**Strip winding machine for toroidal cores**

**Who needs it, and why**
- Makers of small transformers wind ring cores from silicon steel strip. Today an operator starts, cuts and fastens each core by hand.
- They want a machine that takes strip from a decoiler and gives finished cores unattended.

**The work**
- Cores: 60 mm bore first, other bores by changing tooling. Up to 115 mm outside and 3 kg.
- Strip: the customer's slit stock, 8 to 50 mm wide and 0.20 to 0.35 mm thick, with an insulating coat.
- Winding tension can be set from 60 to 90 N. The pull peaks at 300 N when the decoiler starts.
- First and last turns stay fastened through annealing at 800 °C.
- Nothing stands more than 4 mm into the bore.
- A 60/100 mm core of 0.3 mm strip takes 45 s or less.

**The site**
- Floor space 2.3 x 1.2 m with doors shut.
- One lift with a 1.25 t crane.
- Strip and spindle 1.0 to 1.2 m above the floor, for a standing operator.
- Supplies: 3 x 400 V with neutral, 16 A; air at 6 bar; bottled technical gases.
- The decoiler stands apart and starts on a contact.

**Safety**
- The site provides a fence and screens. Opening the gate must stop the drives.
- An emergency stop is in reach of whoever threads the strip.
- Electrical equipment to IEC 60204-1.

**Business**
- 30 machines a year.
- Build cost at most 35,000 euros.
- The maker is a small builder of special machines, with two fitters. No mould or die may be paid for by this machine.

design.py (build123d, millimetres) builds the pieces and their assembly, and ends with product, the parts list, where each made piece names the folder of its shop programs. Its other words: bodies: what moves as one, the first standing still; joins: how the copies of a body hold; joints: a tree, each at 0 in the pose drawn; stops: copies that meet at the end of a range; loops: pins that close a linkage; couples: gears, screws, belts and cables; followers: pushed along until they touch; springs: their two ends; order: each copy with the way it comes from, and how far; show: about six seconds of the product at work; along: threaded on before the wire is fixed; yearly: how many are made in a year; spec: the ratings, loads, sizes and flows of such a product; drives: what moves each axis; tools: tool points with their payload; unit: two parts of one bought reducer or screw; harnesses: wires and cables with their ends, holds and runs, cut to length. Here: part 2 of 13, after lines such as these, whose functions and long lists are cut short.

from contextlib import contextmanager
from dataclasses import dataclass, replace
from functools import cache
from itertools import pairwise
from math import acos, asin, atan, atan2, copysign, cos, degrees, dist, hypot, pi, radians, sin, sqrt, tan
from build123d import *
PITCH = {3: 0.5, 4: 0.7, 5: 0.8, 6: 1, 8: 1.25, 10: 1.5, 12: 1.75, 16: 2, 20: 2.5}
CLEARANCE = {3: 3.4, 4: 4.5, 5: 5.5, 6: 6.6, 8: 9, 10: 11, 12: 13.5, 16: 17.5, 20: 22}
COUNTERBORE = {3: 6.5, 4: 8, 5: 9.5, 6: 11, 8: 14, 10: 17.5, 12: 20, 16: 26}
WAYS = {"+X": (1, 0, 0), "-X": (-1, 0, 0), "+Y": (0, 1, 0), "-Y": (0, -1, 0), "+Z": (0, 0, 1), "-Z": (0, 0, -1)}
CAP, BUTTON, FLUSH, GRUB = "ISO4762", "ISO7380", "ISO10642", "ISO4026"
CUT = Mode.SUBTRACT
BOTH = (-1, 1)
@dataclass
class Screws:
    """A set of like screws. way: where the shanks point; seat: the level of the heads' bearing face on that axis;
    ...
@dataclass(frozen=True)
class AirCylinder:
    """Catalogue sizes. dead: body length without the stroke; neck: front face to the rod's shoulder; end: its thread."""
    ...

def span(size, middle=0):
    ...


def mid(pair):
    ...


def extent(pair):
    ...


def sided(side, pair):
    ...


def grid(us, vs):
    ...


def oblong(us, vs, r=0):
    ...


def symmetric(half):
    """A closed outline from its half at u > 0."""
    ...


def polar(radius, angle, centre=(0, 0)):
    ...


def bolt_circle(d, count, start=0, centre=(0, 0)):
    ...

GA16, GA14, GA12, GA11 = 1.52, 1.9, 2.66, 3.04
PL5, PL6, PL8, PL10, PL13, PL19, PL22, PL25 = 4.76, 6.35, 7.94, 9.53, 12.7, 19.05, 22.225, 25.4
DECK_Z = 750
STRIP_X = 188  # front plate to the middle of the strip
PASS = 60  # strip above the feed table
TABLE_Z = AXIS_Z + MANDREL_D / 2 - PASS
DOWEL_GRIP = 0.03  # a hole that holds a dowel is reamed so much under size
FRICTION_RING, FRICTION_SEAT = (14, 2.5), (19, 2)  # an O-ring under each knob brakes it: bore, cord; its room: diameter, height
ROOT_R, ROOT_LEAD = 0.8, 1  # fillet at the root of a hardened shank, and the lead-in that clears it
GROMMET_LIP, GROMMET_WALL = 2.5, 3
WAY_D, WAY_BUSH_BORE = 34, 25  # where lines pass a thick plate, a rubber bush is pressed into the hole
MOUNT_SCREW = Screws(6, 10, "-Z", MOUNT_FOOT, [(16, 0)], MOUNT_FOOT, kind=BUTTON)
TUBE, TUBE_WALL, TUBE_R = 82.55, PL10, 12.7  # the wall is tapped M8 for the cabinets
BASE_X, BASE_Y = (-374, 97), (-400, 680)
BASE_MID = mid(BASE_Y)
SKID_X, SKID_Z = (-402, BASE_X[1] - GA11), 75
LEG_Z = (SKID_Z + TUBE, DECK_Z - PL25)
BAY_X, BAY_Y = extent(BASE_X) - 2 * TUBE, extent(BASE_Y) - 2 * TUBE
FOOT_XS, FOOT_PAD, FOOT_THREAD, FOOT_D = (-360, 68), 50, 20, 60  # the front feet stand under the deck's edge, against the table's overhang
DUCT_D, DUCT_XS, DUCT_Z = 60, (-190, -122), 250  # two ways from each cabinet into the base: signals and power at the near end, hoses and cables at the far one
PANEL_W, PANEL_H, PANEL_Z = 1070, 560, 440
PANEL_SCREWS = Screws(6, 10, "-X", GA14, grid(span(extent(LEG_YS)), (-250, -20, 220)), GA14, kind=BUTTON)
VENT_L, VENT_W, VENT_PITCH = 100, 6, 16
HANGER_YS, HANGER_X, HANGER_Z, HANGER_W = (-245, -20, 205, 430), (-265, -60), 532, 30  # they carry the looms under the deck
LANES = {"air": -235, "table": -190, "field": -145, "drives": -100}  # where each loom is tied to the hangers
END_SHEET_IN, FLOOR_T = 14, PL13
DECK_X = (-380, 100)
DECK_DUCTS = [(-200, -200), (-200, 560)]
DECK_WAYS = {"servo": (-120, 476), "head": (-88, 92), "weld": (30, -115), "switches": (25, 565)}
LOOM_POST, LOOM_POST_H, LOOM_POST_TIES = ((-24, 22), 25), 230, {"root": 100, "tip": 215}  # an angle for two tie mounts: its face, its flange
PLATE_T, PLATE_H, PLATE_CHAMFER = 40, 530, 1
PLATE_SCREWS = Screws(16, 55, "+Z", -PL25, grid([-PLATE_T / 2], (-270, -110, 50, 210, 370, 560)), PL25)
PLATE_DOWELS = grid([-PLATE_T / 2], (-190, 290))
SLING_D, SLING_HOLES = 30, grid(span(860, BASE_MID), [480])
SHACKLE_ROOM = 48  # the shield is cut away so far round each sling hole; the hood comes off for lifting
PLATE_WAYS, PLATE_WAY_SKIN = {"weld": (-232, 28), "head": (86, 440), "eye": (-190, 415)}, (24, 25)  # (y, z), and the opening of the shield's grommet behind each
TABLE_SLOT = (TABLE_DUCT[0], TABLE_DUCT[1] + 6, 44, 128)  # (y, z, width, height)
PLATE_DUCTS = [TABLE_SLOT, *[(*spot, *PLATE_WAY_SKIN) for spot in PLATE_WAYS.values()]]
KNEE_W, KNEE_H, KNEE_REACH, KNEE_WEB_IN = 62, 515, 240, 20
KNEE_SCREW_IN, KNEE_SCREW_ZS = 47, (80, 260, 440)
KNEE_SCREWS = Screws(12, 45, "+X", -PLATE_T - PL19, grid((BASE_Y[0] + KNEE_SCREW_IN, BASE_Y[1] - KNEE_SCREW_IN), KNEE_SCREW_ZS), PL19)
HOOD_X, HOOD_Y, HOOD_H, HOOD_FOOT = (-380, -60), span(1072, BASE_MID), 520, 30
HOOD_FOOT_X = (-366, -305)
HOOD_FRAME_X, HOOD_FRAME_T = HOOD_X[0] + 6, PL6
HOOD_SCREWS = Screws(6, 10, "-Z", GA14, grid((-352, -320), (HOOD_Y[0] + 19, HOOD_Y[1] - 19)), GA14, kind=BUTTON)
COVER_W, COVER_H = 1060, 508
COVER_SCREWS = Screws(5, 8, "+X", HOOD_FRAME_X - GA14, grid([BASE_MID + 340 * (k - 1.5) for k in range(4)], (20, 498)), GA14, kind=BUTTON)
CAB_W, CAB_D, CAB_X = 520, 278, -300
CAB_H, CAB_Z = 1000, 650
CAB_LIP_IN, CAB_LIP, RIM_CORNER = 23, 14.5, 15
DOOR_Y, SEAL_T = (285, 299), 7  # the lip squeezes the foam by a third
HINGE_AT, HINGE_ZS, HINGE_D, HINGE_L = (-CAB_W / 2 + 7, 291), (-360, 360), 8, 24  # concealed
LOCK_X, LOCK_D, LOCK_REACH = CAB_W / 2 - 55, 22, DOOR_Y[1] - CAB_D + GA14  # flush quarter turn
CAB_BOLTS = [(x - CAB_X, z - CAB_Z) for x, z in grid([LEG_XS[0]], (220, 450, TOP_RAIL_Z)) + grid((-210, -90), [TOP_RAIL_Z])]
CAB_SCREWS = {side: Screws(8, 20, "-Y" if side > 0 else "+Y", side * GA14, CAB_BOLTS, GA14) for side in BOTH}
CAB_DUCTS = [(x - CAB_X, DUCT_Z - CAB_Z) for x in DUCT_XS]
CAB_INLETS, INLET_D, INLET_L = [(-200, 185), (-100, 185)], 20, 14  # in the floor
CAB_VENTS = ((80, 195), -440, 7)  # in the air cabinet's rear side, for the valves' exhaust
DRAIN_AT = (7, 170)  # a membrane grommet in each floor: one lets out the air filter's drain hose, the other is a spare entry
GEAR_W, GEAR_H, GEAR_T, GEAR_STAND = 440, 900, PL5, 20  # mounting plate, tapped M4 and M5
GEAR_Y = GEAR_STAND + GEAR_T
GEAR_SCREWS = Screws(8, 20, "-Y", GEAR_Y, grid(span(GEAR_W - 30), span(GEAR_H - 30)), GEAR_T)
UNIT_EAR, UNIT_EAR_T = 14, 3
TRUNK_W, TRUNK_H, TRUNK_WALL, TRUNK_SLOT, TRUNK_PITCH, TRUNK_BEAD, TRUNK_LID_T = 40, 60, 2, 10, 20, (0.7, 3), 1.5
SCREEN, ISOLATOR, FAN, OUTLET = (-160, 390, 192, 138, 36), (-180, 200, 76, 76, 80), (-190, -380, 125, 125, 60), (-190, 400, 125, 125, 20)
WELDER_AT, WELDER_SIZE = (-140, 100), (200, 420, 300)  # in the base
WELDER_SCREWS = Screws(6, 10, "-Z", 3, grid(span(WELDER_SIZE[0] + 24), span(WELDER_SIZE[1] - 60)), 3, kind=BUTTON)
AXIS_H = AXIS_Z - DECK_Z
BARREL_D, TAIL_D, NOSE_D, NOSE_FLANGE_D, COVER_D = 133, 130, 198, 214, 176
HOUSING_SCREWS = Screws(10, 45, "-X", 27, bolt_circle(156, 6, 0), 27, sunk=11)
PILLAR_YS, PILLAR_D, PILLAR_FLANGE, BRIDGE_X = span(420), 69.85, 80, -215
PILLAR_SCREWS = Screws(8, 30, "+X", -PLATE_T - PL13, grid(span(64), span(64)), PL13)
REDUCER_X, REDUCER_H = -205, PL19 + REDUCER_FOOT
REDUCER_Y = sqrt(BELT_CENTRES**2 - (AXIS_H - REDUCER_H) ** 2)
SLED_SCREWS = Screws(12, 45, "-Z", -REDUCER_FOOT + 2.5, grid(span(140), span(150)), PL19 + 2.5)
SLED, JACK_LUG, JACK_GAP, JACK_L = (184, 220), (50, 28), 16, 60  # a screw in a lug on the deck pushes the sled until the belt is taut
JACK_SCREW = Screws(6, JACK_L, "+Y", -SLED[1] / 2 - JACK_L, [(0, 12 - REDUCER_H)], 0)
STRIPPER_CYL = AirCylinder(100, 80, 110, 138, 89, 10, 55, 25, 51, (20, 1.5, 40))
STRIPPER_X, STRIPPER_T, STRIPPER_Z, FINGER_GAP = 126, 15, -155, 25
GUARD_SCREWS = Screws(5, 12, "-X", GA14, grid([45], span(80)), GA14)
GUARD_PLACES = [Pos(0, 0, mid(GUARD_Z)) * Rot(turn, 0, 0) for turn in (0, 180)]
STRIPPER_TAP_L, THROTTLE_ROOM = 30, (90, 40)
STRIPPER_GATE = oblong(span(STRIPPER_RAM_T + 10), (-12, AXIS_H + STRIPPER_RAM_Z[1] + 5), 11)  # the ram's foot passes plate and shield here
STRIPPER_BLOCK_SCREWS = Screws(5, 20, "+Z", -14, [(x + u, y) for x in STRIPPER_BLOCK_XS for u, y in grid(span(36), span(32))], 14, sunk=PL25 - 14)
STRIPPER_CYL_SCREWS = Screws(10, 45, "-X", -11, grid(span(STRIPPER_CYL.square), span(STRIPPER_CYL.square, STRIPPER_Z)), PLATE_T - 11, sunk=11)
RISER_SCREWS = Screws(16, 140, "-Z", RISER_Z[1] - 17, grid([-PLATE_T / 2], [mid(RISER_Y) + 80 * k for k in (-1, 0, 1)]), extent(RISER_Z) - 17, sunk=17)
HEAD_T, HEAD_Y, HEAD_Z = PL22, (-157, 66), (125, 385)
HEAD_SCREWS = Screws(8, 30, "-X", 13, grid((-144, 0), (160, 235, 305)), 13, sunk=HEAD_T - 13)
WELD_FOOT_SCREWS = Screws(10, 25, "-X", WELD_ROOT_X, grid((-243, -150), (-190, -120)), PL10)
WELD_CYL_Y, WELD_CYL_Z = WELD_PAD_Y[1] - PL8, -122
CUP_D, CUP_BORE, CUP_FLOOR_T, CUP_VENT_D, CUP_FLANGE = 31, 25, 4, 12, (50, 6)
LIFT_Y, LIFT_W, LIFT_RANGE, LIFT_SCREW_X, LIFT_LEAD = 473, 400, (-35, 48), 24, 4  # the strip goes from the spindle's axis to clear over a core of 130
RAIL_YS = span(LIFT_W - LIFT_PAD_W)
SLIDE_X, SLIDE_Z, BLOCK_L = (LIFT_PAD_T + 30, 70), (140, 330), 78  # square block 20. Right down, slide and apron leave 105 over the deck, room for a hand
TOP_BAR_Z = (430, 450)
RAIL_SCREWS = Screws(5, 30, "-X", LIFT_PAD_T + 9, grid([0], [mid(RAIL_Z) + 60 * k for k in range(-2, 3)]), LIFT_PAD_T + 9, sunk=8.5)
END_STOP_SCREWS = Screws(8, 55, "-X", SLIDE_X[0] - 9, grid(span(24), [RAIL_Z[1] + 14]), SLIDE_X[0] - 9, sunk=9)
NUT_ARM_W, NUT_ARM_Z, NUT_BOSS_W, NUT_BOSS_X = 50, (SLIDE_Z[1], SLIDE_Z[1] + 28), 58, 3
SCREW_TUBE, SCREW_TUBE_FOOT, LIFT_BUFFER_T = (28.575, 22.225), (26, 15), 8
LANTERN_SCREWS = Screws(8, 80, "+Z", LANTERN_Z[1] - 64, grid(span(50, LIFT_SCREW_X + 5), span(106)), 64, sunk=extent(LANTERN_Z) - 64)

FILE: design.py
BLOCK_NIPPLE_X, NUT_NIPPLE_AT = 23.5, (LIFT_SCREW_X, NUT_ARM_Z[1] - 7)
ANGLED_NIPPLE, NIPPLE_LEAN = (8, 26), 5  # stand and reach: the head lies at the slide's edge, where a coupler of 15 goes on
# Two overtravel switches look at a pad on the nut arm, whose edges pass their middles just before the stops. Nut and screws pass 9.5 away, over twice their range
SENSOR_L, SENSOR_GAP, SWITCH_PAD_Y, SWITCH_LEG_Y, SWITCH_BRACKET_W = 45, 2, 35, 48, 24
SWITCH_ZS = (NUT_ARM_Z[0] + LIFT_RANGE[0] + 2, NUT_ARM_Z[1] + LIFT_RANGE[1] - 1)
SWITCH_SCREWS = Screws(5, 12, "+Z", TOP_BAR_Z[0] - GA11, grid([LIFT_SCREW_X], (SWITCH_LEG_Y + 20, SWITCH_LEG_Y + 40)), GA11)

# ---------------------------------------------------------------- sizes: feed table (datum: its top, under the strip, at y = 0)
TABLE_X, TABLE_Y = (SLIDE_X[1] + PL8 - STRIP_X, 101), (227, 1293)
APRON_H, APRON_TIP_H, APRON_KNEE_Y = TABLE_Z - DECK_Z - SLIDE_Z[0], 70, 700
GUSSET_YS, GUSSET_H, TIP_GUSSET_Y, TIP_GUSSET_H, GUSSET_WAY = (350, 690), 135, 1005, 90, 40
APRON_WAY_D, GUSSET_WAY_D, ARM_WAY_D, ARM_WAY_X = TABLE_SLOT[2], 30, 25, 17  # holes for the lines
TABLE_WAYS = {"shear": (-32, 397), "feed": (-38, 860)}
APRON_SCREWS = Screws(10, 25, "-X", TABLE_X[0], grid((400, 525, LIFT_Y + RAIL_YS[1]), (25 - APRON_H, -45)), PL8)
TABLE_EARTHS = {"table": (480, -140), "desk": (440, -120)}  # studs on the apron (y, z)
STOP_BOX_AT = (TABLE_X[1] - 60, 780)  # the emergency stop for threading; its mushroom is flush with the table's edge
STOP_BOX, STOP_BOX_T, STOP_STEM_D, STOP_COLLAR, STOP_TRAVEL = 68, 54, 16, (20, 3), 4
STOP_BOX_SCREWS = Screws(5, 12, "+Z", -PL19 - 3, grid([STOP_BOX_AT[0]], span(STOP_BOX + 16, STOP_BOX_AT[1])), 3)
# control box (datum: middle of its back, z out of the face); it lies on a pad at the end of its arm
DESK_AT, DESK_TILT, DESK_SIZE, DESK_LID = (175, 280, -115), 45, (160, 280, 75), 13
DESK_PAD, DESK_EARTH = (124, 264, PL8), (0, 75)
DESK_ARM_D, DESK_ARM_WALL, DESK_FLANGE, LID_POST_D = 41.275, 3, 84, 9.525
DESK_FLANGE_SCREWS = Screws(6, 20, "-X", TABLE_X[0] + PL13, grid(span(60, DESK_AT[1]), span(60, DESK_AT[2])), PL13, kind=FLUSH)
DESK_SCREWS = Screws(4, 20, "+Z", -DESK_PAD[2], grid(span(DESK_PAD[0] - 20), span(DESK_PAD[1] - 20)), DESK_PAD[2] + GA16)
BUTTON_ROWS, BUTTON_PITCH, DEVICE_D, BUTTON_HOLE = (-36, 35), 44, 22, 22.3
BUTTONS = [(BUTTON_ROWS[0], BUTTON_PITCH)] + [(BUTTON_ROWS[1], BUTTON_PITCH * k) for k in range(-1, 3)]
DESK_STOP_AT = (BUTTON_ROWS[1], -2 * BUTTON_PITCH)  # the control at the free corner, nearest the mandrel, is the emergency stop
DESK_STOP_HEAD, DESK_STOP_BEZEL, DESK_STOP_STEM, DESK_STOP_COLLAR = (30, 7), 4, 10, (13, (-8, -5))
SELECTORS = [(BUTTON_ROWS[0], BUTTON_PITCH * k, turn) for k, turn in ((2, 0), (-1, -45), (-2, 45))]
CONTROLS = [*BUTTONS, DESK_STOP_AT, *SELECTORS]

# entry rollers (datum: the table's far end)
ENTRY_W, ENTRY_T, ENTRY_TOP, ENTRY_GAP = 96, 8, 95, 64
DRUM_D, DRUM_W, FLANGE_D, FLANGE_T, FLANGE_GAP = 41, 63, 89, 5.5, 43  # the flanges slide out to a gap of 52
DRUM_AT = (53, PASS - DRUM_D / 2)
KEEPER_PIVOT, KEEPER_L, KEEPER_RISE, KEEPER_W, KEEPER_D = (19, 81), 29, 31, 16, 22
KEEPER_EYE, KEEPER_SPAN = 10, ENTRY_GAP + 2 * PL8 + 0.4
KEEPER_SCREWS = [Screws(6, 20, way, x, [(0, 0)], (ENTRY_W - KEEPER_SPAN) / 2) for x, way in zip(span(ENTRY_W), ("+X", "-X"))]
KEEPER_AT = polar(KEEPER_L, KEEPER_RISE, KEEPER_PIVOT)
KEEPER_REST = (ENTRY_T - KEEPER_PIVOT[0], ENTRY_TOP - KEEPER_PIVOT[1])
KEEPER_SWING = round(degrees(atan2(KEEPER_REST[1], KEEPER_REST[0]) - asin(KEEPER_W / 2 / hypot(*KEEPER_REST))) - KEEPER_RISE, 1)
ENTRY_SCREWS = Screws(6, 20, "-Y", ENTRY_T, grid((-36, 0, 36), [-PL19 / 2]), ENTRY_T, kind=FLUSH)
FLANGE_GRUB = Screws(3, 8, "-Y", DRUM_D / 2 + 8, [(0, 0)], 0, kind=GRUB)

# width guide (datum: its middle)
WIDTH_AT, WIDTH_BASE, WIDTH_WALL_X, WIDTH_WALL_L = (-5, 1193), (207, 168, PL10), (87, 103.5), 144
WIDTH_AXIS_Z, WIDTH_WALL_TOP, WIDTH_ROD_YS = 34, 52, span(105)
WIDTH_ROD_D = 11  # ground from shafting of 7/16 inch
JAW_X, JAW_L, JAW_OPEN, JAW_NUT_T = (3, 44), 128, 29, 8  # each jaw can pass the guide's middle, so both reach from 2 to 27 off the strip's line
WIDTH_THREAD_X, WIDTH_RELIEF = (JAW_X[1] - 8, JAW_X[1] + JAW_NUT_T + JAW_OPEN), (13, 4)
CHEEK_SIZE, CHEEK_YS = (30, 28, 12), span(80)
JAW_TOP = PASS - CHEEK_SIZE[2] / 2  # the strip's edge runs in the middle of the hardened cheeks
KNOB_D, KNOB_HUB, KNOB_T, KNOB_SPACER, KNOB_X = 50, 7, 10.5, 8, WIDTH_WALL_X[1] + 0.1
WIDTH_SCREWS = Screws(6, 35, "+Z", -14, grid(span(2 * mid(WIDTH_WALL_X)), span(56)), 14 + WIDTH_BASE[2], sunk=PL19 - 14)
WIDTH_GRUBS = Screws(5, 8, "-Z", WIDTH_AXIS_Z + WIDTH_ROD_D / 2 + 8, grid([mid(WIDTH_WALL_X)], WIDTH_ROD_YS), 0, kind=GRUB)
CHEEK_SCREWS = Screws(8, 25, "-Z", JAW_TOP + CHEEK_SIZE[2], grid([19], CHEEK_YS), CHEEK_SIZE[2])
JAW_NUT_SCREWS = Screws(4, 12, "-X", JAW_X[1] + 3.5, grid(span(31), [WIDTH_AXIS_Z]), 3.5, sunk=4.5)
KNOB_SCREW = Screws(5, 12, "-X", KNOB_HUB + KNOB_T, [(0, 0)], 2.5)
KNOB_GRUB = Screws(4, 10, "-Z", 15.5, [(KNOB_HUB + 4.5, 0)], 0, kind=GRUB)

# drag pad (datum: its middle). It brakes the strip with 50 N as set, and with 100 N when its nuts are seven turns further down
DRAG_Y, DRAG_BASE, FELT = 1066, (120, 47), (60, 40, 5)
DRAG_BRIDGE, DRAG_BRIDGE_Z, DRAG_STUD_XS, DRAG_STUD_Z = (144, 43), (73, 93), span(88), (37, 145)
DRAG_SPRING = (18, 2, 35, 45, 5.5)  # outside, wire, fitted and free length, active coils
DRAG_NUT_D, DRAG_NUT_H = 28, 12
RELEASE_PIVOT, RELEASE_NOSE, RELEASE_NOSE_R, RELEASE_PIN_D, RELEASE_PIN_R, RELEASE_PIN_TURN = (2, 18), (17, 69), 4, 6, 30, 115
RELEASE_SPARE, FELT_WEAR = -13, 4.5  # the handle rises as the two pads of hard wool felt (SAE F-1) settle and wear by so much, and the springs still bear on the strip
RELEASE_SWING = 22  # the nose passes over the pivot at 16, so the springs hold the handle down on its stop, and the pad stays open
RELEASE_PIN = polar(RELEASE_PIN_R, RELEASE_PIN_TURN, RELEASE_PIVOT)
RELEASE_PIN_L, RELEASE_PIN_X = 32, DRAG_BASE[0] / 2 - 22
RELEASE_X, HANDLE_D, HANDLE_Y, HANDLE_Z, HANDLE_R = 65.25, 9.525, (-128, -45), (58, 155), 16
DRAG_LIFT = round(RELEASE_PIVOT[1] + dist(RELEASE_NOSE, RELEASE_PIVOT) - RELEASE_NOSE[1], 2)
DRAG_SCREWS = Screws(8, 30, "+Z", -PL19, grid(span(50), [0]), PL19)
PAD_SCREWS = Screws(4, 20, "-Z", DRAG_BRIDGE_Z[1] - 6, grid(span(52), span(24)), 14, sunk=6)

# pin guide and hitch feeder (datum: front face of the feed head; drawn at the end of its stroke)
FEED_Y, FEED_W, FEED_L, FEED_STROKE = 648, 120, 286, 125
FEED_H, FEED_CAPS, FEED_HEAD_L, FEED_TAIL_L = PASS - PL5, (44, 26), 40, 22
FEED_CYL, FEED_CYL_Z = AirCylinder(32, FEED_STROKE, 47, 94, 32.5, 6, 30, 12, 26, (10, 1.25, 22)), 28  # under the strip bed
FEED_ROD_D, FEED_ROD_L, FEED_RODS, FEED_BUSH = 15, 172, grid(span(88), [24]), (21, 20)
FEED_PORTS = grid([0], (55, 244))  # holes in the table for its throttles
TRAY_W, TRAY_L, TRAY_Z = 87, 150, 52.4  # a tray on the yoke keeps a slack strip and its dust off the piston rod
GRIP_CYL_W, GRIP_PORT_Z, BANJO_STAND, BANJO_D, BANJO_SOCKET = 54, 34, 5, 8, (4, 16)
GRIP_PIPE, GRIP_PIPE_Z, UNION = (4, 0.5), (-44, GRIP_PORT_Z - BANJO_SOCKET[0]), (9, 30, 13)  # stiff pipes take the gripper's air through the table; the hoses hang in a loop below it
GRIP_PIPE_XS = span(GRIP_CYL_W + 2 * BANJO_STAND)
YOKE_Y, GRIPPER_Y, GRIPPER_Z = (-133, -133 + PL6), (-152, -133), (2, 86)
GRIP_WINDOW, GRIP_CYL_Z, GRIP_STROKE, GRIP_PAD_Z, ANVIL_Z = 76, (14, 46), 5, (48, PASS - 1), (PASS + 2, PASS + 12)
GRIP_ROD_D, GRIP_ROD_TOP = 10, GRIP_PAD_Z[0] + 7
FACING, FACING_Z = (40, 11), (PASS + 1.5, PASS + 3.5)  # polyurethane, let into the anvil: the gripper pulls 190 N before it slips
GRIP_TRAVEL = FACING_Z[0] - GRIP_PAD_Z[1]  # the pad meets the strip in mid-stroke
GRIP_PORT_X, GRIP_PORT_AT = (GRIP_CYL_W / 2 - 4.5, GRIP_CYL_W / 2), (mid(GRIPPER_Y), GRIP_PORT_Z)
FEED_SCREWS = Screws(8, 30, "+Z", -PL19, grid(span(56), (FEED_HEAD_L / 2, FEED_L - FEED_TAIL_L / 2)), PL19)
FEED_CYL_SCREWS = Screws(6, 35, "+Y", 17, grid(span(FEED_CYL.square), span(FEED_CYL.square, FEED_CYL_Z)), FEED_HEAD_L - 17, sunk=17)
FEED_ROD_SCREWS = Screws(6, 20, "+Y", YOKE_Y[0], FEED_RODS, PL6, kind=FLUSH)
PIPE_SLOT, PIPE_SLOTS = (FEED_STROKE + 12, 10), grid(GRIP_PIPE_XS, [FEED_Y + mid(GRIPPER_Y) + FEED_STROKE / 2])  # in the table, under the tray
KEEPER_BAR_T = 12
FRONT_BAR_SCREWS, REAR_BAR_SCREWS = (Screws(8, 20, "-Z", PASS + 3.5, grid(span(100), [y]), 3.5 + PL5, sunk=8.5) for y in (16, FEED_L - 10))
GRIPPER_SCREWS = Screws(6, 20, "+Y", GRIPPER_Y[0] + 5.5, grid(span(98), [41]), 13.5, sunk=5.5)
ANVIL_SCREWS = Screws(8, 20, "-Z", ANVIL_Z[1] + 11, grid(span(50), [mid(GRIPPER_Y)]), 11, sunk=3)
GRIP_CYL_SCREWS = Screws(4, 12, "+Z", GRIPPER_Z[0] + 7, grid(span(46), [mid(GRIPPER_Y)]), 5, sunk=7)
GRIP_PAD_GRUB = Screws(4, 10, "-X", GRIP_ROD_D / 2 + 10, [(mid(GRIPPER_Y), GRIP_PAD_Z[0] + 4)], 0, kind=GRUB)
PIN_BAR_Y, PIN_BAR_L, GUIDE_PIN_D, GUIDE_PIN_XS, GUIDE_PIN_Z = 305, 28, 16, span(54), (PASS - 2, PASS + 6)
PIN_SLOT = ((GUIDE_PIN_D + 0.2, 2), (CLEARANCE[6], 8), (10.5, 15))  # widths and depths: pin, screw, square nut M6
PIN_BAR_SCREWS = Screws(8, 30, "+Z", -PL19, grid(span(80), [PIN_BAR_Y]), PL19)
GUIDE_PIN_SCREWS = Screws(6, 20, "-Z", GUIDE_PIN_Z[1], grid(GUIDE_PIN_XS, [PIN_BAR_Y]), 14)

# lever shear (datum: under the cutting edge)
SHEAR_Y, SHEAR_BASE_W, SHEAR_FRAME_W, SHEAR_W, SHEAR_FRAME_Y = 350, 188, 156, 104, (-42, 18)
SHEAR_SHOULDER, SHEAR_TOP_Z, SHEAR_BACK_Y, DIE_TOP = 114, (225, 245), 111, 104
RAM_W, RAM_T, RAM_Z, BLADE_T, BLADE_RAKE = 56, 22, (70, 152), 8, 2
BLADE_GAP, RAM_PLAY = 0.02, 0.01  # the lower blade is ground to lie so far behind the die plate's face, on which the ram runs: the gap stays between 0.02 and 0.03
BLADE_DROP = 0.6  # the running strip clears the lower edge
BLADE_WAY_Z, BLADE_KEY_D = (37, 67), 12.5  # both blades slide out sideways through the frame; the upper one's screws come out through the die plate
LOWER_BLADE_Z, UPPER_BLADE_Z, BLADE_RELIEF, BLADE_BEVEL, BLADE_SINK = (38, PASS - BLADE_DROP), (PASS + 4, 90), 3, 10, 0.3
# Four bronze pads behind the ram take up its play; each has a set screw
RAM_WAY, RAM_PAD, RAM_PADS = RAM_T + 0.5, (14, 5), grid(span(38), (84, 120))
RAM_PAD_Y = RAM_PLAY - RAM_T - RAM_PAD[1]
RAM_GRUBS = Screws(5, 8, "+Y", RAM_PAD_Y - 8, RAM_PADS, 0, kind=GRUB)
RAM_LOCKS = replace(RAM_GRUBS, seat=RAM_GRUBS.seat - RAM_GRUBS.length)
OILER_D, OILER_AT = 6, (-RAM_T / 2, 122)
SHEAR_CYL = AirCylinder(80, 25, 94, 128, 72, 10, 45, 25, 46, (20, 1.5, 40))
LEVER_Z, LEVER_T, LEVER_PIVOT_Y, RAM_PIN_Y, SHEAR_CYL_Y, PIN_D, CLEVIS_W = 135, 10, -54, -RAM_T / 2, 66, 10, 24
LEVER_PIN_THREAD_X, LEVER_PIN_RELIEF = (-CLEVIS_W / 2 - 10, -CLEVIS_W / 2 - 1.4), (6.2, (-CLEVIS_W / 2 - 2, 0.5 - CLEVIS_W / 2))
SLIDE_BLOCK, SLIDE_BLOCK_R = 16, 2  # a bronze block on each moving pin: at full force 84 N/mm2 on the pin and 70 on the lever
LEVER_EYE, LEVER_WINDOW = PIN_D + 0.04, SLIDE_BLOCK + 0.04
LEVER_SLOTS = ((RAM_PIN_Y - LEVER_PIVOT_Y + 0.5, SLIDE_BLOCK + 2), (SHEAR_CYL_Y - LEVER_PIVOT_Y + 1.5, SLIDE_BLOCK + 4))
LEVER_PINS = {"ram": RAM_PIN_Y, "shear rod": SHEAR_CYL_Y}
LEVER_RATIO = (SHEAR_CYL_Y - LEVER_PIVOT_Y) / (RAM_PIN_Y - LEVER_PIVOT_Y)
ROD_FORK_Z, FORK_ROOT = (LEVER_Z - 12, SHEAR_TOP_Z[1] - SHEAR_CYL.neck - 10), LEVER_Z + 20
SHEAR_SCREWS = Screws(10, 120, "-Z", SHEAR_SHOULDER - 11, grid(span(128), [-26]), SHEAR_SHOULDER - 11, sunk=11)
DIE_SCREWS = Screws(8, 30, "-Y", SHEAR_FRAME_Y[1], grid(span(80), (29, 92)), SHEAR_FRAME_Y[1])
LOWER_BLADE_SCREWS = Screws(5, 16, "+Y", BLADE_SINK, grid(span(36), [48]), BLADE_T - BLADE_SINK, BLADE_SINK, FLUSH)
UPPER_BLADE_SCREWS = Screws(5, 16, "-Y", -BLADE_SINK, grid(span(36), [79]), BLADE_T - BLADE_SINK, BLADE_SINK, FLUSH)
CLEVIS_GAP_Z = (LEVER_Z - 19, LEVER_Z + 12)
SHEAR_WINDOW_Z, CLEVIS_TOE = (PASS - 19, PASS + 12), (6, 7)  # the way out for the strip and the lower blade's screws; reach and height of the toe that hooks into it
CLEVIS_SCREWS = Screws(8, 30, "+Y", SHEAR_FRAME_Y[0] - 15, grid([0], (83, 99)), 15, sunk=9)
CROWN_SCREWS = Screws(8, 30, "-Z", SHEAR_TOP_Z[1] - 9, grid(span(72), [-18.5]), 11, sunk=9)
SHEAR_CYL_SCREWS = Screws(10, 25, "+Z", mid(SHEAR_TOP_Z), grid(span(72), span(72, SHEAR_CYL_Y)), extent(SHEAR_TOP_Z) / 2, sunk=extent(SHEAR_TOP_Z) / 2)
SIDE_SCREWS = {side: Screws(8, 20, "-X" if side > 0 else "+X", side * (SHEAR_W / 2 + 4), grid((54, 71), [mid(SHEAR_TOP_Z)]), 4, sunk=PL13 - 4) for side in BOTH}
SIDE_FOOT_SCREWS = Screws(6, 35, "+Z", -PL19, grid(span(SHEAR_W + PL13), (35, 80)), PL19)
TIE_H = 46
TIE_SCREWS = Screws(5, 16, "-Y", SHEAR_BACK_Y + PL8, grid(span(SHEAR_W + PL13), (10, 34)), PL8, kind=FLUSH)
CENTRE_AT, CENTRE_JAW_X, CENTRE_COLLAR, CENTRE_KNOB_T, CENTRE_RELIEF = (89, 50), (16, 41), 8, 16, (7.8, 4)
CENTRE_KNOB_X = SHEAR_W / 2 + PL13 + 0.2
CENTRE_RANGE = (CENTRE_COLLAR / 2 - CENTRE_JAW_X[0], SHEAR_W / 2 - CENTRE_JAW_X[1])
CENTRE_GRUB = Screws(4, 10, "-Z", 13.5, [(CENTRE_KNOB_T / 2, 0)], 0, kind=GRUB)
FEED_STOP_Z, FEED_STOP_Y, FEED_STOP_HEAD, FEED_BUFFER_T = 22, (74, FEED_Y + GRIPPER_Y[0] - SHEAR_Y), (41, 8), 4
FEED_STOP_THREAD, FEED_STOP_FLAT, FEED_STOP_FLAT_Y = (20, 1.5), 9, (86, 119)
TIE_BOSS, TIE_Y = (36, 39), (SHEAR_BACK_Y - 12, SHEAR_BACK_Y + PL8)  # round the stop's thread
FEED_STOP_GRUB = Screws(4, 10, "-Z", FEED_STOP_Z + FEED_STOP_FLAT + 10, [(0, SHEAR_BACK_Y + PL8 / 2)], 0, kind=GRUB)

# exit guide and edge arm (datum: the table's nose)
EXIT_W, EXIT_Y, EXIT_Z, EXIT_TONGUE = 79, (-106, -6), 38, (66, 125)
EXIT_ROLL_D, EXIT_CHEEK_T, EXIT_CHEEK_TAPER, EXIT_COLLAR, EXIT_AXLE_L = 30, 14.5, 22.5, (24, 10), 150
EXIT_ROLL_AT, EXIT_PIN_AT, EXIT_SENSOR_Y = (-31, PASS + 0.5 + EXIT_ROLL_D / 2), (-102.5, PASS + 4), -94
EXIT_RAMP, EXIT_RAMP_L, EXIT_SENSOR_Z, EXIT_SENSOR_SINK = 30, 20, PASS - 1, 21  # the ramp lifts a tip that has drooped on its way from the blades
EXIT_JOURNAL_L = EXIT_W + 2 * EXIT_CHEEK_T + 4
EXIT_FOOT_SCREWS = Screws(8, 30, "+Z", -PL19 - PL13, grid(span(72), (32.5, 53)), PL13)
EXIT_POST, EXIT_POST_Y = (38.1, 50.8), -45
EXIT_POST_SCREWS = Screws(8, 80, "+Z", -PL19 - PL13, grid([0], span(30, EXIT_POST_Y)), PL13 + PL19 + EXIT_Z)
CLIP = (5, 0.8, 10)  # bore, wall, and screw to cable of the clips for the sensor's lead
CLIP_SCREWS = Screws(4, 12, "+Z", -PL19 - PL13 - 2 * CLIP[1], grid([-25], (15, -22)), 2 * CLIP[1])
EXIT_LIP_SCREWS = Screws(5, 20, "+Y", EXIT_Y[0] - 6, grid(span(38), [48]), 6)
EXIT_CHEEK_SCREWS = {side: Screws(6, 20, "-X" if side > 0 else "+X", side * (EXIT_W / 2 + 8), grid((-46, -27), [48]), 8, sunk=6.5) for side in BOTH}
EDGE_X, EDGE_BAR, EDGE_L, EDGE_TAIL, EDGE_SLOPE, EDGE_SWING = 85, 15.875, 200, 10, 45, 25
EDGE_PIVOT, EDGE_PIN_D = (-9, 211), 10
EDGE_POST = (32, 17)
SHOE_AT, SHOE_X, SHOE_PIN_X = polar(EDGE_L, 180 + EDGE_SLOPE, EDGE_PIVOT), (25, 71), 46
RIDER_Y, RIDER_T, RIDER_W = (-92, -34), 15, 22
SWIVEL_ON_ARM = (-61, (EDGE_BAR + RIDER_T) / 2)
SWIVEL_AT = polar(SWIVEL_ON_ARM[1], 90 + EDGE_SLOPE, polar(SWIVEL_ON_ARM[0], EDGE_SLOPE, EDGE_PIVOT))
SWIVEL_X = EDGE_X - RIDER_W
STAY_X, STAY_TOP = (EXIT_W / 2 + EXIT_CHEEK_T, EXIT_W / 2 + EXIT_CHEEK_T + EDGE_BAR), 135
EDGE_POST_SCREWS = Screws(6, 20, "+Y", -10, grid(span(16, EDGE_X), [-PL19 / 2]), 10, sunk=7)
STAY_SCREWS = Screws(5, 20, "-X", STAY_X[0] + 10, grid([SWIVEL_AT[0]], (45, 56)), 10, sunk=6)
RIDER_SCREWS = Screws(5, 30, "+Z", -EDGE_BAR / 2, grid([0], (-82, -42)), EDGE_BAR)
REST_SCREW = Screws(JACK_SCREW.d, JACK_L, "-Z", STAY_TOP + JACK_L, [(SWIVEL_X, SWIVEL_AT[0])], 0)
SHOE_GRUB = Screws(5, 8, "+Y", -EDGE_L - 12, [(-3, 0)], 0, kind=GRUB)  # it still bears on the pin when the shoe is set for strip of 8

# ---------------------------------------------------------------- sizes: tie mounts
# On each piece, in its own axes: the place under the bundle, the way that the face looks, and the way to the mount's screw
MOUNTS = {
    "End sheet-1": {f"{lane} near": ((LANES[lane] - mid(BASE_X), GA14 / 2, 280), "+Y", "+X") for lane in ("table", "field", "drives")},
    "End sheet-2": {f"{lane} far": ((LANES[lane] - mid(BASE_X), -GA14 / 2, 280), "-Y", "+X") for lane in ("air", "table", "field")},
    "Loom hanger": {lane: ((x, 0, HANGER_Z + PL5), "+Z", "+X") for lane, x in LANES.items()},
    "Loom post": {level: ((0, 0, z), "-Y", "-X") for level, z in LOOM_POST_TIES.items()},
    "Deck": {"weld air inside": ((-110, -228, 0), "+Z", "+Y"), "weld air": ((65, -236, 0), "+Z", "-Y")},
    "Front plate": {"head": ((0, 86, 515), "+X", "+Y"), "eye": ((0, -135, 415), "+X", "+Z"), "weld leads": ((0, -115, 75), "+X", "-Y"),
                    "upper switch tie": ((0, 610, 355), "+X", "-Y"), "lower switch tie": ((0, 610, 90), "+X", "-Y")},
    "Head plate": {"head top": ((24, HEAD_Y[1], 368), "+Y", "-X")},
    "Head cheek": {"presser": ((125, PL8 / 2, 305), "+Y", "-X")},
    "Weld carriage": {"shift": ((CUP_FLANGE[0] / 2, -195, WELD_CYL_Z), "+X", "+Y")},
    "Table apron": {name: ((TABLE_X[0], y, z), "+X", way) for name, y, z, way in (("near apron", 440, -65, "+Z"), ("far apron", 630, -70, "-Z"), ("stop apron", 735, -65, "-Z"),
                                                                                 ("end apron", 815, -65, "-Z"), ("grip", 590, -140, "+Y"))},
    "Rear shear side": {"shear": ((-SHEAR_W / 2, 55, 130), "+X", "-Y")},
    "Control box": {"desk floor": ((12, -78, GA16), "+Z", "+X")},
    "Electric cabinet": {name: ((CAB_W / 2 - GA14, y, z), "-X", "+Y") for name, y, z in (("lower cord tie", -185, -320), ("upper cord tie", -185, -10), ("door lead", -140, -200),
                                                                                          ("earth core", -110, 10), ("panel leads", -115, 255))},
    "Electric plate": {name: ((x, GEAR_Y, z), "+Y", way) for name, x, z, way in (
        ("servo tie", 5, 181, "+Z"), ("stepper tie", -110, 190, "+Z"), ("edge 1", -205, 90, "+X"), ("edge 2", -205, -80, "+X"), ("edge 3", -205, -250, "+X"),
        ("weld mains", -168, -290, "+X"), ("field comb", -45, -392, "+Z"), ("table comb 1", -15, -428, "+Z"), ("table comb 2", 65, -428, "+Z"))},
    "Air plate": {name: ((x, GEAR_Y, z), "+Y", way) for name, x, z, way in (
        ("upper air tie", 75, -150, "-X"), ("lower air tie", 80, -290, "-X"), ("upper table tie", 104, -170, "+X"), ("lower table tie", 120, -290, "+X"),
        ("side 1", 205, -300, "-X"), ("side 2", 205, -110, "-X"), ("side 3", 205, 90, "-X"), ("side 4", 205, 330, "-X"), ("argon lead", 40, -385, "-Z"),
        ("lower supply tie", -190, -50, "+X"), ("upper supply tie", -150, 130, "-X"))},
}


# ---------------------------------------------------------------- features (each works on the open BuildPart)
def point(axis, level, spot=(0, 0)):
    """The point at level on an axis; spot is (y, z) for X, (x, z) for Y and (x, y) for Z."""
    u, v = spot
    return {"X": (level, u, v), "Y": (u, level, v), "Z": (u, v, level)}[axis]


def facing(way, origin=(0, 0, 0)):
    """A place whose z points that way."""
    return Location(Plane(origin, x_dir=(0, 1, 0) if way[1] == "X" else (1, 0, 0), z_dir=WAYS[way]))


def opposite(way):
    return ("-" if way[0] == "+" else "+") + way[1]


def section_plane(axis, level):
    return {"X": Plane.YZ.offset(level), "Y": Plane.XZ.offset(-level), "Z": Plane.XY.offset(level)}[axis]


def block(xs, ys, zs, mode=Mode.ADD):
    with Locations((mid(xs), mid(ys), mid(zs))):
        Box(extent(xs), extent(ys), extent(zs), mode=mode)


def rounds(axis, d, levels, spots=((0, 0),), mode=Mode.ADD):
    with Locations(*[facing("+" + axis, point(axis, mid(levels), s)) for s in spots]):
        Cylinder(d / 2, abs(extent(levels)), mode=mode)


def bores(axis, d, levels, spots=((0, 0),)):
    rounds(axis, d, levels, spots, CUT)


def hexagon(flats, centre=(0, 0)):
    return bolt_circle(flats / cos(pi / 6), 6, 0, centre)


def prism(axis, corners, levels, mode=Mode.ADD):
    """Sketches an outline of (u, v) or (u, v, radius) and extrudes it between two levels."""
    with BuildSketch(section_plane(axis, levels[0])) as outline:
        Polygon(*[c[:2] for c in corners], align=None)
        for u, v, r in (c for c in corners if len(c) > 2 and c[2]):
            fillet(outline.vertices().sort_by_distance((u, v, 0))[0], r)
    extrude(outline.sketch, extent(levels), dir=WAYS["+" + axis], mode=mode)


def slots(axis, length, width, levels, spots, turn=0, mode=CUT):
    with BuildSketch(section_plane(axis, levels[0])) as outline:
        with Locations(*spots):
            SlotOverall(length, width, rotation=turn)
    extrude(outline.sketch, extent(levels), dir=WAYS["+" + axis], mode=mode)


def turned(axis, outline, spot=(0, 0), mode=Mode.ADD):
    """Revolves a closed outline of (diameter, level) about an axis through spot."""
    origin, along = point(axis, 0, spot), WAYS["+" + axis]
    with BuildSketch(Plane(origin, x_dir=along, z_dir=(1, 0, 0) if axis == "Y" else (0, 1, 0))) as half:
        Polygon(*[(level, d / 2) for d, level in outline], align=None)
    revolve(half.sketch, Axis(origin, along), mode=mode)


def stepped(axis, start, steps, spot=(0, 0), edge=0.5):
    """A shaft of (diameter, end level) steps, with both ends chamfered."""
    outline, level = [], start
    for d, end in steps:
        outline += [(d, level), (d, end)]
        level = end
    first, last = steps[0][0], steps[-1][0]
    turned(axis, [(0, start), (first - 2 * edge, start), (first, start + edge), *outline[1:-1], (last, level - edge), (last - 2 * edge, level), (0, level)], spot)


def seat(axis, d, levels, spots=((0, 0),), lead=0.5):
    """A bore with a lead-in at its mouth, the first of the levels."""
    mouth, floor = levels
    for spot in spots:
        turned(axis, [(0, mouth), (d + 2 * lead, mouth), (d, mouth + (lead if floor > mouth else -lead)), (d, floor), (0, floor)], spot, CUT)


def neck(axis, d, levels, spot=(0, 0), outside=300):
    """Turns a shaft down to d between two levels."""
    turned(axis, [(d, levels[0]), (outside, levels[0]), (outside, levels[1]), (d, levels[1])], spot, CUT)


def root_fillet(part, d, x):
    """Rounds the corner where a hardened shank along x meets its shoulder."""
    fillet([edge for edge in part.edges().filter_by(GeomType.CIRCLE) if abs(2 * edge.radius - d) + abs(edge.arc_center.X - x) < 0.001], ROOT_R)


def folded(axis, path, t, levels):
    """Sheet with square bends of inside radius t. path runs along one face, with the metal on its left."""
    ways = [(Vector(*b) - Vector(*a)).normalized() for a, b in zip(path, path[1:])]
    lefts = [Vector(-w.Y, w.X) * t for w in ways]
    near, far = [path[0]], [tuple(Vector(*path[0]) + lefts[0])[:2]]
    for k, corner in enumerate(path[1:-1]):
        outside = ways[k].cross(ways[k + 1]).Z > 0
        near.append((*corner, 2 * t if outside else t))
        far.append((*tuple(Vector(*corner) + lefts[k] + lefts[k + 1])[:2], t if outside else 2 * t))
    prism(axis, near + [path[-1], tuple(Vector(*path[-1]) + lefts[-1])[:2]] + far[::-1], levels)


def pan(w, l, h, t):
    """A sheet on z = 0 with four sides folded up and relieved corners."""
    for axis, across, along in (("Y", w, l), ("X", l, w)):
        folded(axis, [(-across / 2, h), (-across / 2, 0), (across / 2, 0), (across / 2, h)], t, span(along - 4 * t))
        for side in BOTH:
            prism(axis, oblong(sided(side, (across / 2 - t, across / 2)), (3 * t, h)), span(along - 2 * t - 0.6))


def depths(s, start, end):
    sign = 1 if s.way[0] == "+" else -1
    return (s.seat + sign * start, s.seat + sign * end)


def clear(s):
    """Clearance holes for a set of screws, with their counterbores or countersinks."""
    bores(s.way[1], CLEARANCE[s.d], depths(s, 0, s.grip), s.spots)
    if s.kind == FLUSH:
        top, tip = depths(s, -s.sunk, 1.12 * s.d)
        for spot in s.spots:
            turned(s.way[1], [(0, top), (2.24 * s.d + 2 * s.sunk, top), (0, tip)], spot, CUT)
    elif s.sunk:
        bores(s.way[1], COUNTERBORE[s.d], depths(s, -s.sunk, 0), s.spots)


def tap(s, through=0):
    """Tapped holes for a set of screws: through a wall of that thickness, or blind with the tap drill's run-out."""
    pitch = PITCH[s.d]
    end = s.grip + through if through else s.length + 2 * pitch
    bores(s.way[1], s.d, depths(s, s.grip, end), s.spots)
    if not through:
        bores(s.way[1], round(s.d - pitch + 0.01, 1), depths(s, end, end + 2 * pitch), s.spots)


def tap_grub(s, above=0):
    """Holes for set screws: tapped into the bore, and opened for the key over the length above."""
    bores(s.way[1], s.d, depths(s, -1, s.length + 1.5), s.spots)
    if above:
        bores(s.way[1], s.d + 0.2, depths(s, -above, -1), s.spots)


def friction_seat(axis, knob_back, spot):
    bores(axis, FRICTION_SEAT[0], (knob_back - FRICTION_SEAT[1], knob_back), [spot])


def keyseat(key, d, x):
    width, _, length, depth = key
    slots("Z", length, width, (d / 2 - depth, d / 2), [(x, 0)])


def keyway(key, d, xs):
    width, height, _, depth = key
    prism("X", oblong(span(width), (0, d / 2 + height - depth + 0.35), 0.5), xs, CUT)


def mount_spots(host):
    return {name: Location(Plane(spot, x_dir=WAYS[to_screw], z_dir=WAYS[face])) for name, (spot, face, to_screw) in MOUNTS[host].items()}


def tap_mounts(host, through=0):
    with Locations(*mount_spots(host).values()):
        tap(MOUNT_SCREW, through)


def vents(axis, levels, columns, first, rows):
    slots(axis, VENT_L, VENT_W, levels, grid(columns, [first + VENT_PITCH * k for k in range(rows)]))


# ---------------------------------------------------------------- base, front plate and hood
def frame_tube(axis, length):
    prism(axis, oblong(span(TUBE), span(TUBE), TUBE_R), span(length))
    prism(axis, oblong(span(TUBE - 2 * TUBE_WALL), span(TUBE - 2 * TUBE_WALL), TUBE_R - TUBE_WALL), span(length), CUT)


def make_skid():
    with BuildPart() as p:
        frame_tube("X", extent(SKID_X))
        bores("Z", CLEARANCE[FOOT_THREAD], (-TUBE / 2, 0), [(x - mid(SKID_X), 0) for x in FOOT_XS])
    return p.part


def make_skid_cap():
    with BuildPart() as p:
        prism("X", oblong(span(TUBE), span(TUBE), TUBE_R), (0, GA11))
    return p.part


def make_foot_pad():
    with BuildPart() as p:
        prism("Z", oblong(span(FOOT_PAD), span(FOOT_PAD), 5), (-PL19, 0))
        bores("Z", FOOT_THREAD, (-PL19, 0))
    return p.part


def leg(panel_side):
    frame_tube("Z", extent(LEG_Z))
    bores("X", PANEL_SCREWS.d, (0, panel_side * TUBE / 2), sorted({(0, PANEL_Z + z - mid(LEG_Z)) for _, z in PANEL_SCREWS.spots}))


def make_front_leg():
    with BuildPart() as p:
        leg(1)
    return p.part


def make_far_rear_leg():
    with BuildPart() as p:
        leg(-1)
        bores("Y", 8, (0, TUBE / 2), [(0, CAB_Z + z - mid(LEG_Z)) for _, z in CAB_BOLTS[:3]])
    return p.part


def mirrored(part, plane):
    with BuildPart() as p:
        add(part)
        mirror(about=plane, mode=Mode.REPLACE)
    return p.part


def make_near_rear_leg():
    return mirrored(make_far_rear_leg(), Plane.XZ)


def make_cross_rail():
    with BuildPart() as p:
        frame_tube("X", BAY_X)
        bores("Y", 8, (0, TUBE / 2), [(CAB_X + x - mid(BASE_X), 0) for x, _ in CAB_BOLTS[3:]])
    return p.part


def make_long_rail():
    with BuildPart() as p:
        frame_tube("Y", BAY_Y)
        bores("Z", 6, (-TUBE / 2, 0))  # weld vent
    return p.part


def make_end_sheet():
    with BuildPart() as p:
        block(span(BAY_X), span(GA14), (0, extent(LEG_Z) - TUBE))
        bores("Y", DUCT_D, span(GA14), [(x - mid(BASE_X), DUCT_Z - LEG_Z[0]) for x in DUCT_XS])
    return p.part


def make_base_floor():
    """It laps the rails and the skids, and is notched round the legs."""
    side, bay, tongue, end = extent(BASE_X) / 2 - 20, BAY_Y / 2 - 10, BAY_X / 2 - 10, BAY_Y / 2 + 30
    with BuildPart() as p:
        prism("Z", symmetric([(tongue, -end, 5), (tongue, -bay, 5), (side, -bay, 5), (side, bay, 5), (tongue, bay, 5), (tongue, end, 5)]), (0, FLOOR_T))
        with Locations((WELDER_AT[0] - mid(BASE_X), WELDER_AT[1] - BASE_MID, FLOOR_T)):
            tap(WELDER_SCREWS, FLOOR_T)
    return p.part


def make_loom_hanger():
    """It is open toward the front panel, so the looms are laid in with their plugs on."""
    back, front = HANGER_X
    with BuildPart() as p:
        folded("Y", [(back, LEG_Z[1]), (back, HANGER_Z), (front + PL5, HANGER_Z), (front + PL5, HANGER_Z + 30)], PL5, span(HANGER_W))
        tap_mounts("Loom hanger", PL5)
    return p.part


def make_loom_post():
    """The loom lies on its face, which looks to -y."""
    (edge, corner), flange = LOOM_POST
    with BuildPart() as p:
        folded("Z", [(edge, 0), (corner, 0), (corner, flange)], PL5, (0, LOOM_POST_H))
        tap_mounts("Loom post", PL5)
    return p.part


def make_base_panel():
    with BuildPart() as p:
        prism("X", oblong(span(PANEL_W), span(PANEL_H), 6), (0, GA14))
        clear(PANEL_SCREWS)
        vents("X", (0, GA14), (-330, -210, 210, 330), -190, 7)
    return p.part


def make_deck():
    with BuildPart() as p:
        block(DECK_X, BASE_Y, (-PL25, 0))
        clear(PLATE_SCREWS)
        bores("Z", 10 - DOWEL_GRIP, (-PL25, 0), PLATE_DOWELS)
        bores("Z", DUCT_D, (-PL25, 0), DECK_DUCTS)
        bores("Z", WAY_D, (-PL25, 0), DECK_WAYS.values())
        tap_mounts("Deck")
        tap(HOOD_SCREWS)
        clear(STRIPPER_BLOCK_SCREWS)  # square block 20 table
        with Locations((REDUCER_X, REDUCER_Y, REDUCER_H)):
            tap(SLED_SCREWS, PL25)
        with Locations((0, LIFT_Y, 0)):
            bores("Z", SCREW_TUBE_FOOT[0], (-PL25, 0), [(LIFT_SCREW_X, 0)])
            tap(LANTERN_SCREWS)
    return p.part


def make_knee_flange():
    with BuildPart() as p:
        block(span(PL19), (0, KNEE_W), (0, KNEE_H))
        bores("X", CLEARANCE[KNEE_SCREWS.d], span(PL19), grid([KNEE_SCREW_IN], KNEE_SCREW_ZS))
    return p.part


def make_knee_web():
    toe, top = 30, KNEE_H - 20
    with BuildPart() as p:
        prism("Y", [(0, 0), (0, top), (-toe, top), (-KNEE_REACH, toe), (-KNEE_REACH, 0)], span(PL19))
    return p.part


def make_front_shield():
    """Closes the hood toward the front plate."""
    xs = (0, GA12)
    with BuildPart() as p:
        block(xs, (BASE_Y[0] + KNEE_W, BASE_Y[1] - KNEE_W), (0, KNEE_H))
        bores("X", BARREL_D + 6, xs, [(0, AXIS_H)])
        prism("X", oblong(span(STRIPPER_CYL.side + 6), span(STRIPPER_CYL.side + 6, AXIS_H + STRIPPER_Z), 3), xs, CUT)
        prism("X", oblong((-STRIPPER_CYL.side / 2 - THROTTLE_ROOM[0], 0), span(THROTTLE_ROOM[1], AXIS_H + STRIPPER_Z), 3), xs, CUT)
        prism("X", STRIPPER_GATE, xs, CUT)
        for side, (y, z) in zip(BOTH, SLING_HOLES):
            prism("X", oblong(span(4 * SHACKLE_ROOM, y + side * SHACKLE_ROOM), span(2 * SHACKLE_ROOM, z), 10), xs, CUT)
        for y in PILLAR_YS:
            prism("X", oblong(span(PILLAR_FLANGE + 6, y), span(PILLAR_FLANGE + 6, AXIS_H), 3), xs, CUT)
        for y, z, w, h in PLATE_DUCTS:
            slots("X", h + 2 * GROMMET_WALL, w + 2 * GROMMET_WALL, xs, [(y, z)], turn=90)
    return p.part


def make_front_plate():
    xs = (-PLATE_T, 0)
    with BuildPart() as p:
        block(xs, BASE_Y, (0, PLATE_H))
        chamfer(p.edges().group_by(Axis.Z)[-1], PLATE_CHAMFER)
        tap(PLATE_SCREWS)
        tap(KNEE_SCREWS)
        bores("Z", 10.02, (0, 29), PLATE_DOWELS)
        bores("X", SLING_D, xs, SLING_HOLES)
        prism("X", STRIPPER_GATE, xs, CUT)
        slots("X", TABLE_SLOT[3], TABLE_SLOT[2], xs, [TABLE_SLOT[:2]], turn=90)
        bores("X", WAY_D, xs, PLATE_WAYS.values())
        tap_mounts("Front plate")
        with Locations((0, 0, AXIS_H)):
            bores("X", BARREL_D, xs)
            bores("X", STRIPPER_CYL.spigot + 1, xs, [(0, STRIPPER_Z)])  # ISO 15552 front spigot, with room to line the rod up with the ram
            clear(STRIPPER_CYL_SCREWS)
            with Locations(*GUARD_PLACES):
                tap(GUARD_SCREWS)
            for screws in (HOUSING_SCREWS, RISER_SCREWS, HEAD_SCREWS):
                tap(screws)
        with Locations(*[(0, y, AXIS_H) for y in PILLAR_YS]):
            tap(PILLAR_SCREWS)
        with Locations((STRIP_X, 0, AXIS_H)):
            tap(WELD_FOOT_SCREWS)
        with Locations(*[(0, LIFT_Y + y, 0) for y in RAIL_YS]):
            tap(RAIL_SCREWS)
            tap(END_STOP_SCREWS)
    return p.part


def make_hood():
    near, far = HOOD_Y
    with BuildPart() as p:
        folded("X", [(far - HOOD_FOOT, 0), (far, 0), (far, HOOD_H), (near, HOOD_H), (near, 0), (near + HOOD_FOOT, 0)], GA14, HOOD_X)
        for xs in ((HOOD_X[0], HOOD_FOOT_X[0]), (HOOD_FOOT_X[1], HOOD_X[1])):
            block(xs, HOOD_Y, (0, 2.5 * GA14), CUT)
        clear(HOOD_SCREWS)
    return p.part


def make_hood_frame():
    xs, ys, top, border = (HOOD_FRAME_X, HOOD_FRAME_X + HOOD_FRAME_T), (HOOD_Y[0] + GA14, HOOD_Y[1] - GA14), HOOD_H - GA14, 36
    with BuildPart() as p:
        prism("X", [(ys[0], 0), (ys[1], 0), (ys[1], top, GA14), (ys[0], top, GA14)], xs)
        prism("X", oblong((ys[0] + border, ys[1] - border), (border, top - border), 12), xs, CUT)
        tap(COVER_SCREWS, HOOD_FRAME_T)
    return p.part


def make_hood_cover():
    xs = (HOOD_FRAME_X - GA14, HOOD_FRAME_X)
    with BuildPart() as p:
        prism("X", oblong(span(COVER_W, BASE_MID), span(COVER_H, (HOOD_H - GA14) / 2), 6), xs)
        clear(COVER_SCREWS)
        vents("X", xs, [BASE_MID + y for y in (-410, -290, 290, 410)], 330, 7)
    return p.part


# ---------------------------------------------------------------- cabinets
def cabinet_shell(side):
    """Back and sides in one sheet; side is the way that the door faces along y."""
    w, d = side * CAB_W / 2, side * (CAB_D - GA14)
    folded("Z", [(-w, d), (-w, 0), (w, 0), (w, d)], GA14, span(CAB_H - 2 * GA14))
    clear(CAB_SCREWS[side])
    bores("Y", DUCT_D, (0, side * GA14), CAB_DUCTS)


def make_air_cabinet():
    with BuildPart() as p:
        cabinet_shell(1)
        vents("X", (-CAB_W / 2, GA14 - CAB_W / 2), *CAB_VENTS)
    return p.part


def make_electric_cabinet():
    with BuildPart() as p:
        cabinet_shell(-1)
        for side, (y, z, w, h, _) in ((1, SCREEN), (1, ISOLATOR), (-1, FAN), (-1, OUTLET)):
            block(sided(side, (CAB_W / 2 - GA14, CAB_W / 2)), span(w + 0.4, y), span(h + 0.4, z), CUT)
    return p.part


def cabinet_end():
    prism("Z", symmetric([(CAB_W / 2, 0, 2 * GA14), (CAB_W / 2, CAB_D - GA14)]), span(GA14))


def make_cabinet_roof():
    with BuildPart() as p:
        cabinet_end()
    return p.part


def make_cabinet_floor():
    with BuildPart() as p:
        cabinet_end()
        bores("Z", INLET_D + 0.4, span(GA14), CAB_INLETS)
        bores("Z", DUCT_D, span(GA14), [DRAIN_AT])
    return p.part


def make_cabinet_rim():
    """The front frame, with a lip folded out all round for the door's seal."""
    w, h, back = CAB_W - 2 * CAB_LIP_IN, CAB_H - 2 * CAB_LIP_IN, -GA14
    with BuildPart() as p:
        block(span(CAB_W), span(CAB_H), (back, 0))
        block(span(w + 2 * GA14), span(h + 2 * GA14), (back, 0), CUT)
        for axis, across, along in (("Y", w, h), ("X", h, w)):
            root, lip, levels = across / 2 + 2 * GA14, across / 2 - GA14, span(along - 2 * RIM_CORNER)
            folded(axis, [(-root, back), (-lip, back), (-lip, CAB_LIP)], GA14, levels)
            folded(axis, [(lip, CAB_LIP), (lip, back), (root, back)], GA14, levels)
    return p.part


def make_rim_corner():
    """Closes the lip; the origin is its outer corner."""
    with BuildPart() as p:
        folded("Z", [(0, -RIM_CORNER), (0, 0), (-RIM_CORNER, 0)], GA14, (0, CAB_LIP))
    return p.part


def make_cabinet_door():
    """z = 0 is its outer face."""
    with BuildPart() as p:
        pan(CAB_W, CAB_H, extent(DOOR_Y), GA14)
        for z in HINGE_ZS:
            block((-CAB_W / 2, -CAB_W / 2 + 2 * GA14), (z - HINGE_L / 2 - 1, z + 1.5 * HINGE_L + 2), (0, extent(DOOR_Y)), CUT)
        bores("Z", LOCK_D + 0.3, (0, GA14), [(LOCK_X, 0)])
    return p.part


def make_door_seal():
    w, h, width = CAB_W - 2 * CAB_LIP_IN - GA14, CAB_H - 2 * CAB_LIP_IN - GA14, 10
    with BuildPart() as p:
        prism("Z", oblong(span(w + width), span(h + width), 8), (0, SEAL_T))
        prism("Z", oblong(span(w - width), span(h - width), 3), (0, CAB_LIP), CUT)
    return p.part


def make_plate_spacer():
    with BuildPart() as p:
        rounds("Y", PL19, (GA14, GEAR_STAND))
        bores("Y", GEAR_SCREWS.d, (GA14, GEAR_STAND))
    return p.part


def on_plate(x, z, turn=0):
    return Pos(x, GEAR_Y, z) * Rot(0, turn, 0)


def unit_screws(unit):
    return Screws(5, 8, "-Y", UNIT_EAR_T, grid(span(unit.ears) if unit.ears else [0], span(unit.h + UNIT_EAR)), UNIT_EAR_T, kind=BUTTON)


def trunk_screws(length):
    return Screws(4, 12, "-Y", TRUNK_WALL, grid(span(length - 60), [0]), TRUNK_WALL)


def mounting_plate(side, units):
    prism("Y", oblong(span(GEAR_W), span(GEAR_H), 5), (GEAR_STAND, GEAR_Y))
    clear(GEAR_SCREWS)
    bores("Y", DUCT_D, (GEAR_STAND, GEAR_Y), [(side * x, z) for x, z in CAB_DUCTS])
    for unit in units.values():
        with Locations(*[on_plate(*spot) for spot in unit.places]):
            tap(unit_screws(unit), GEAR_T)
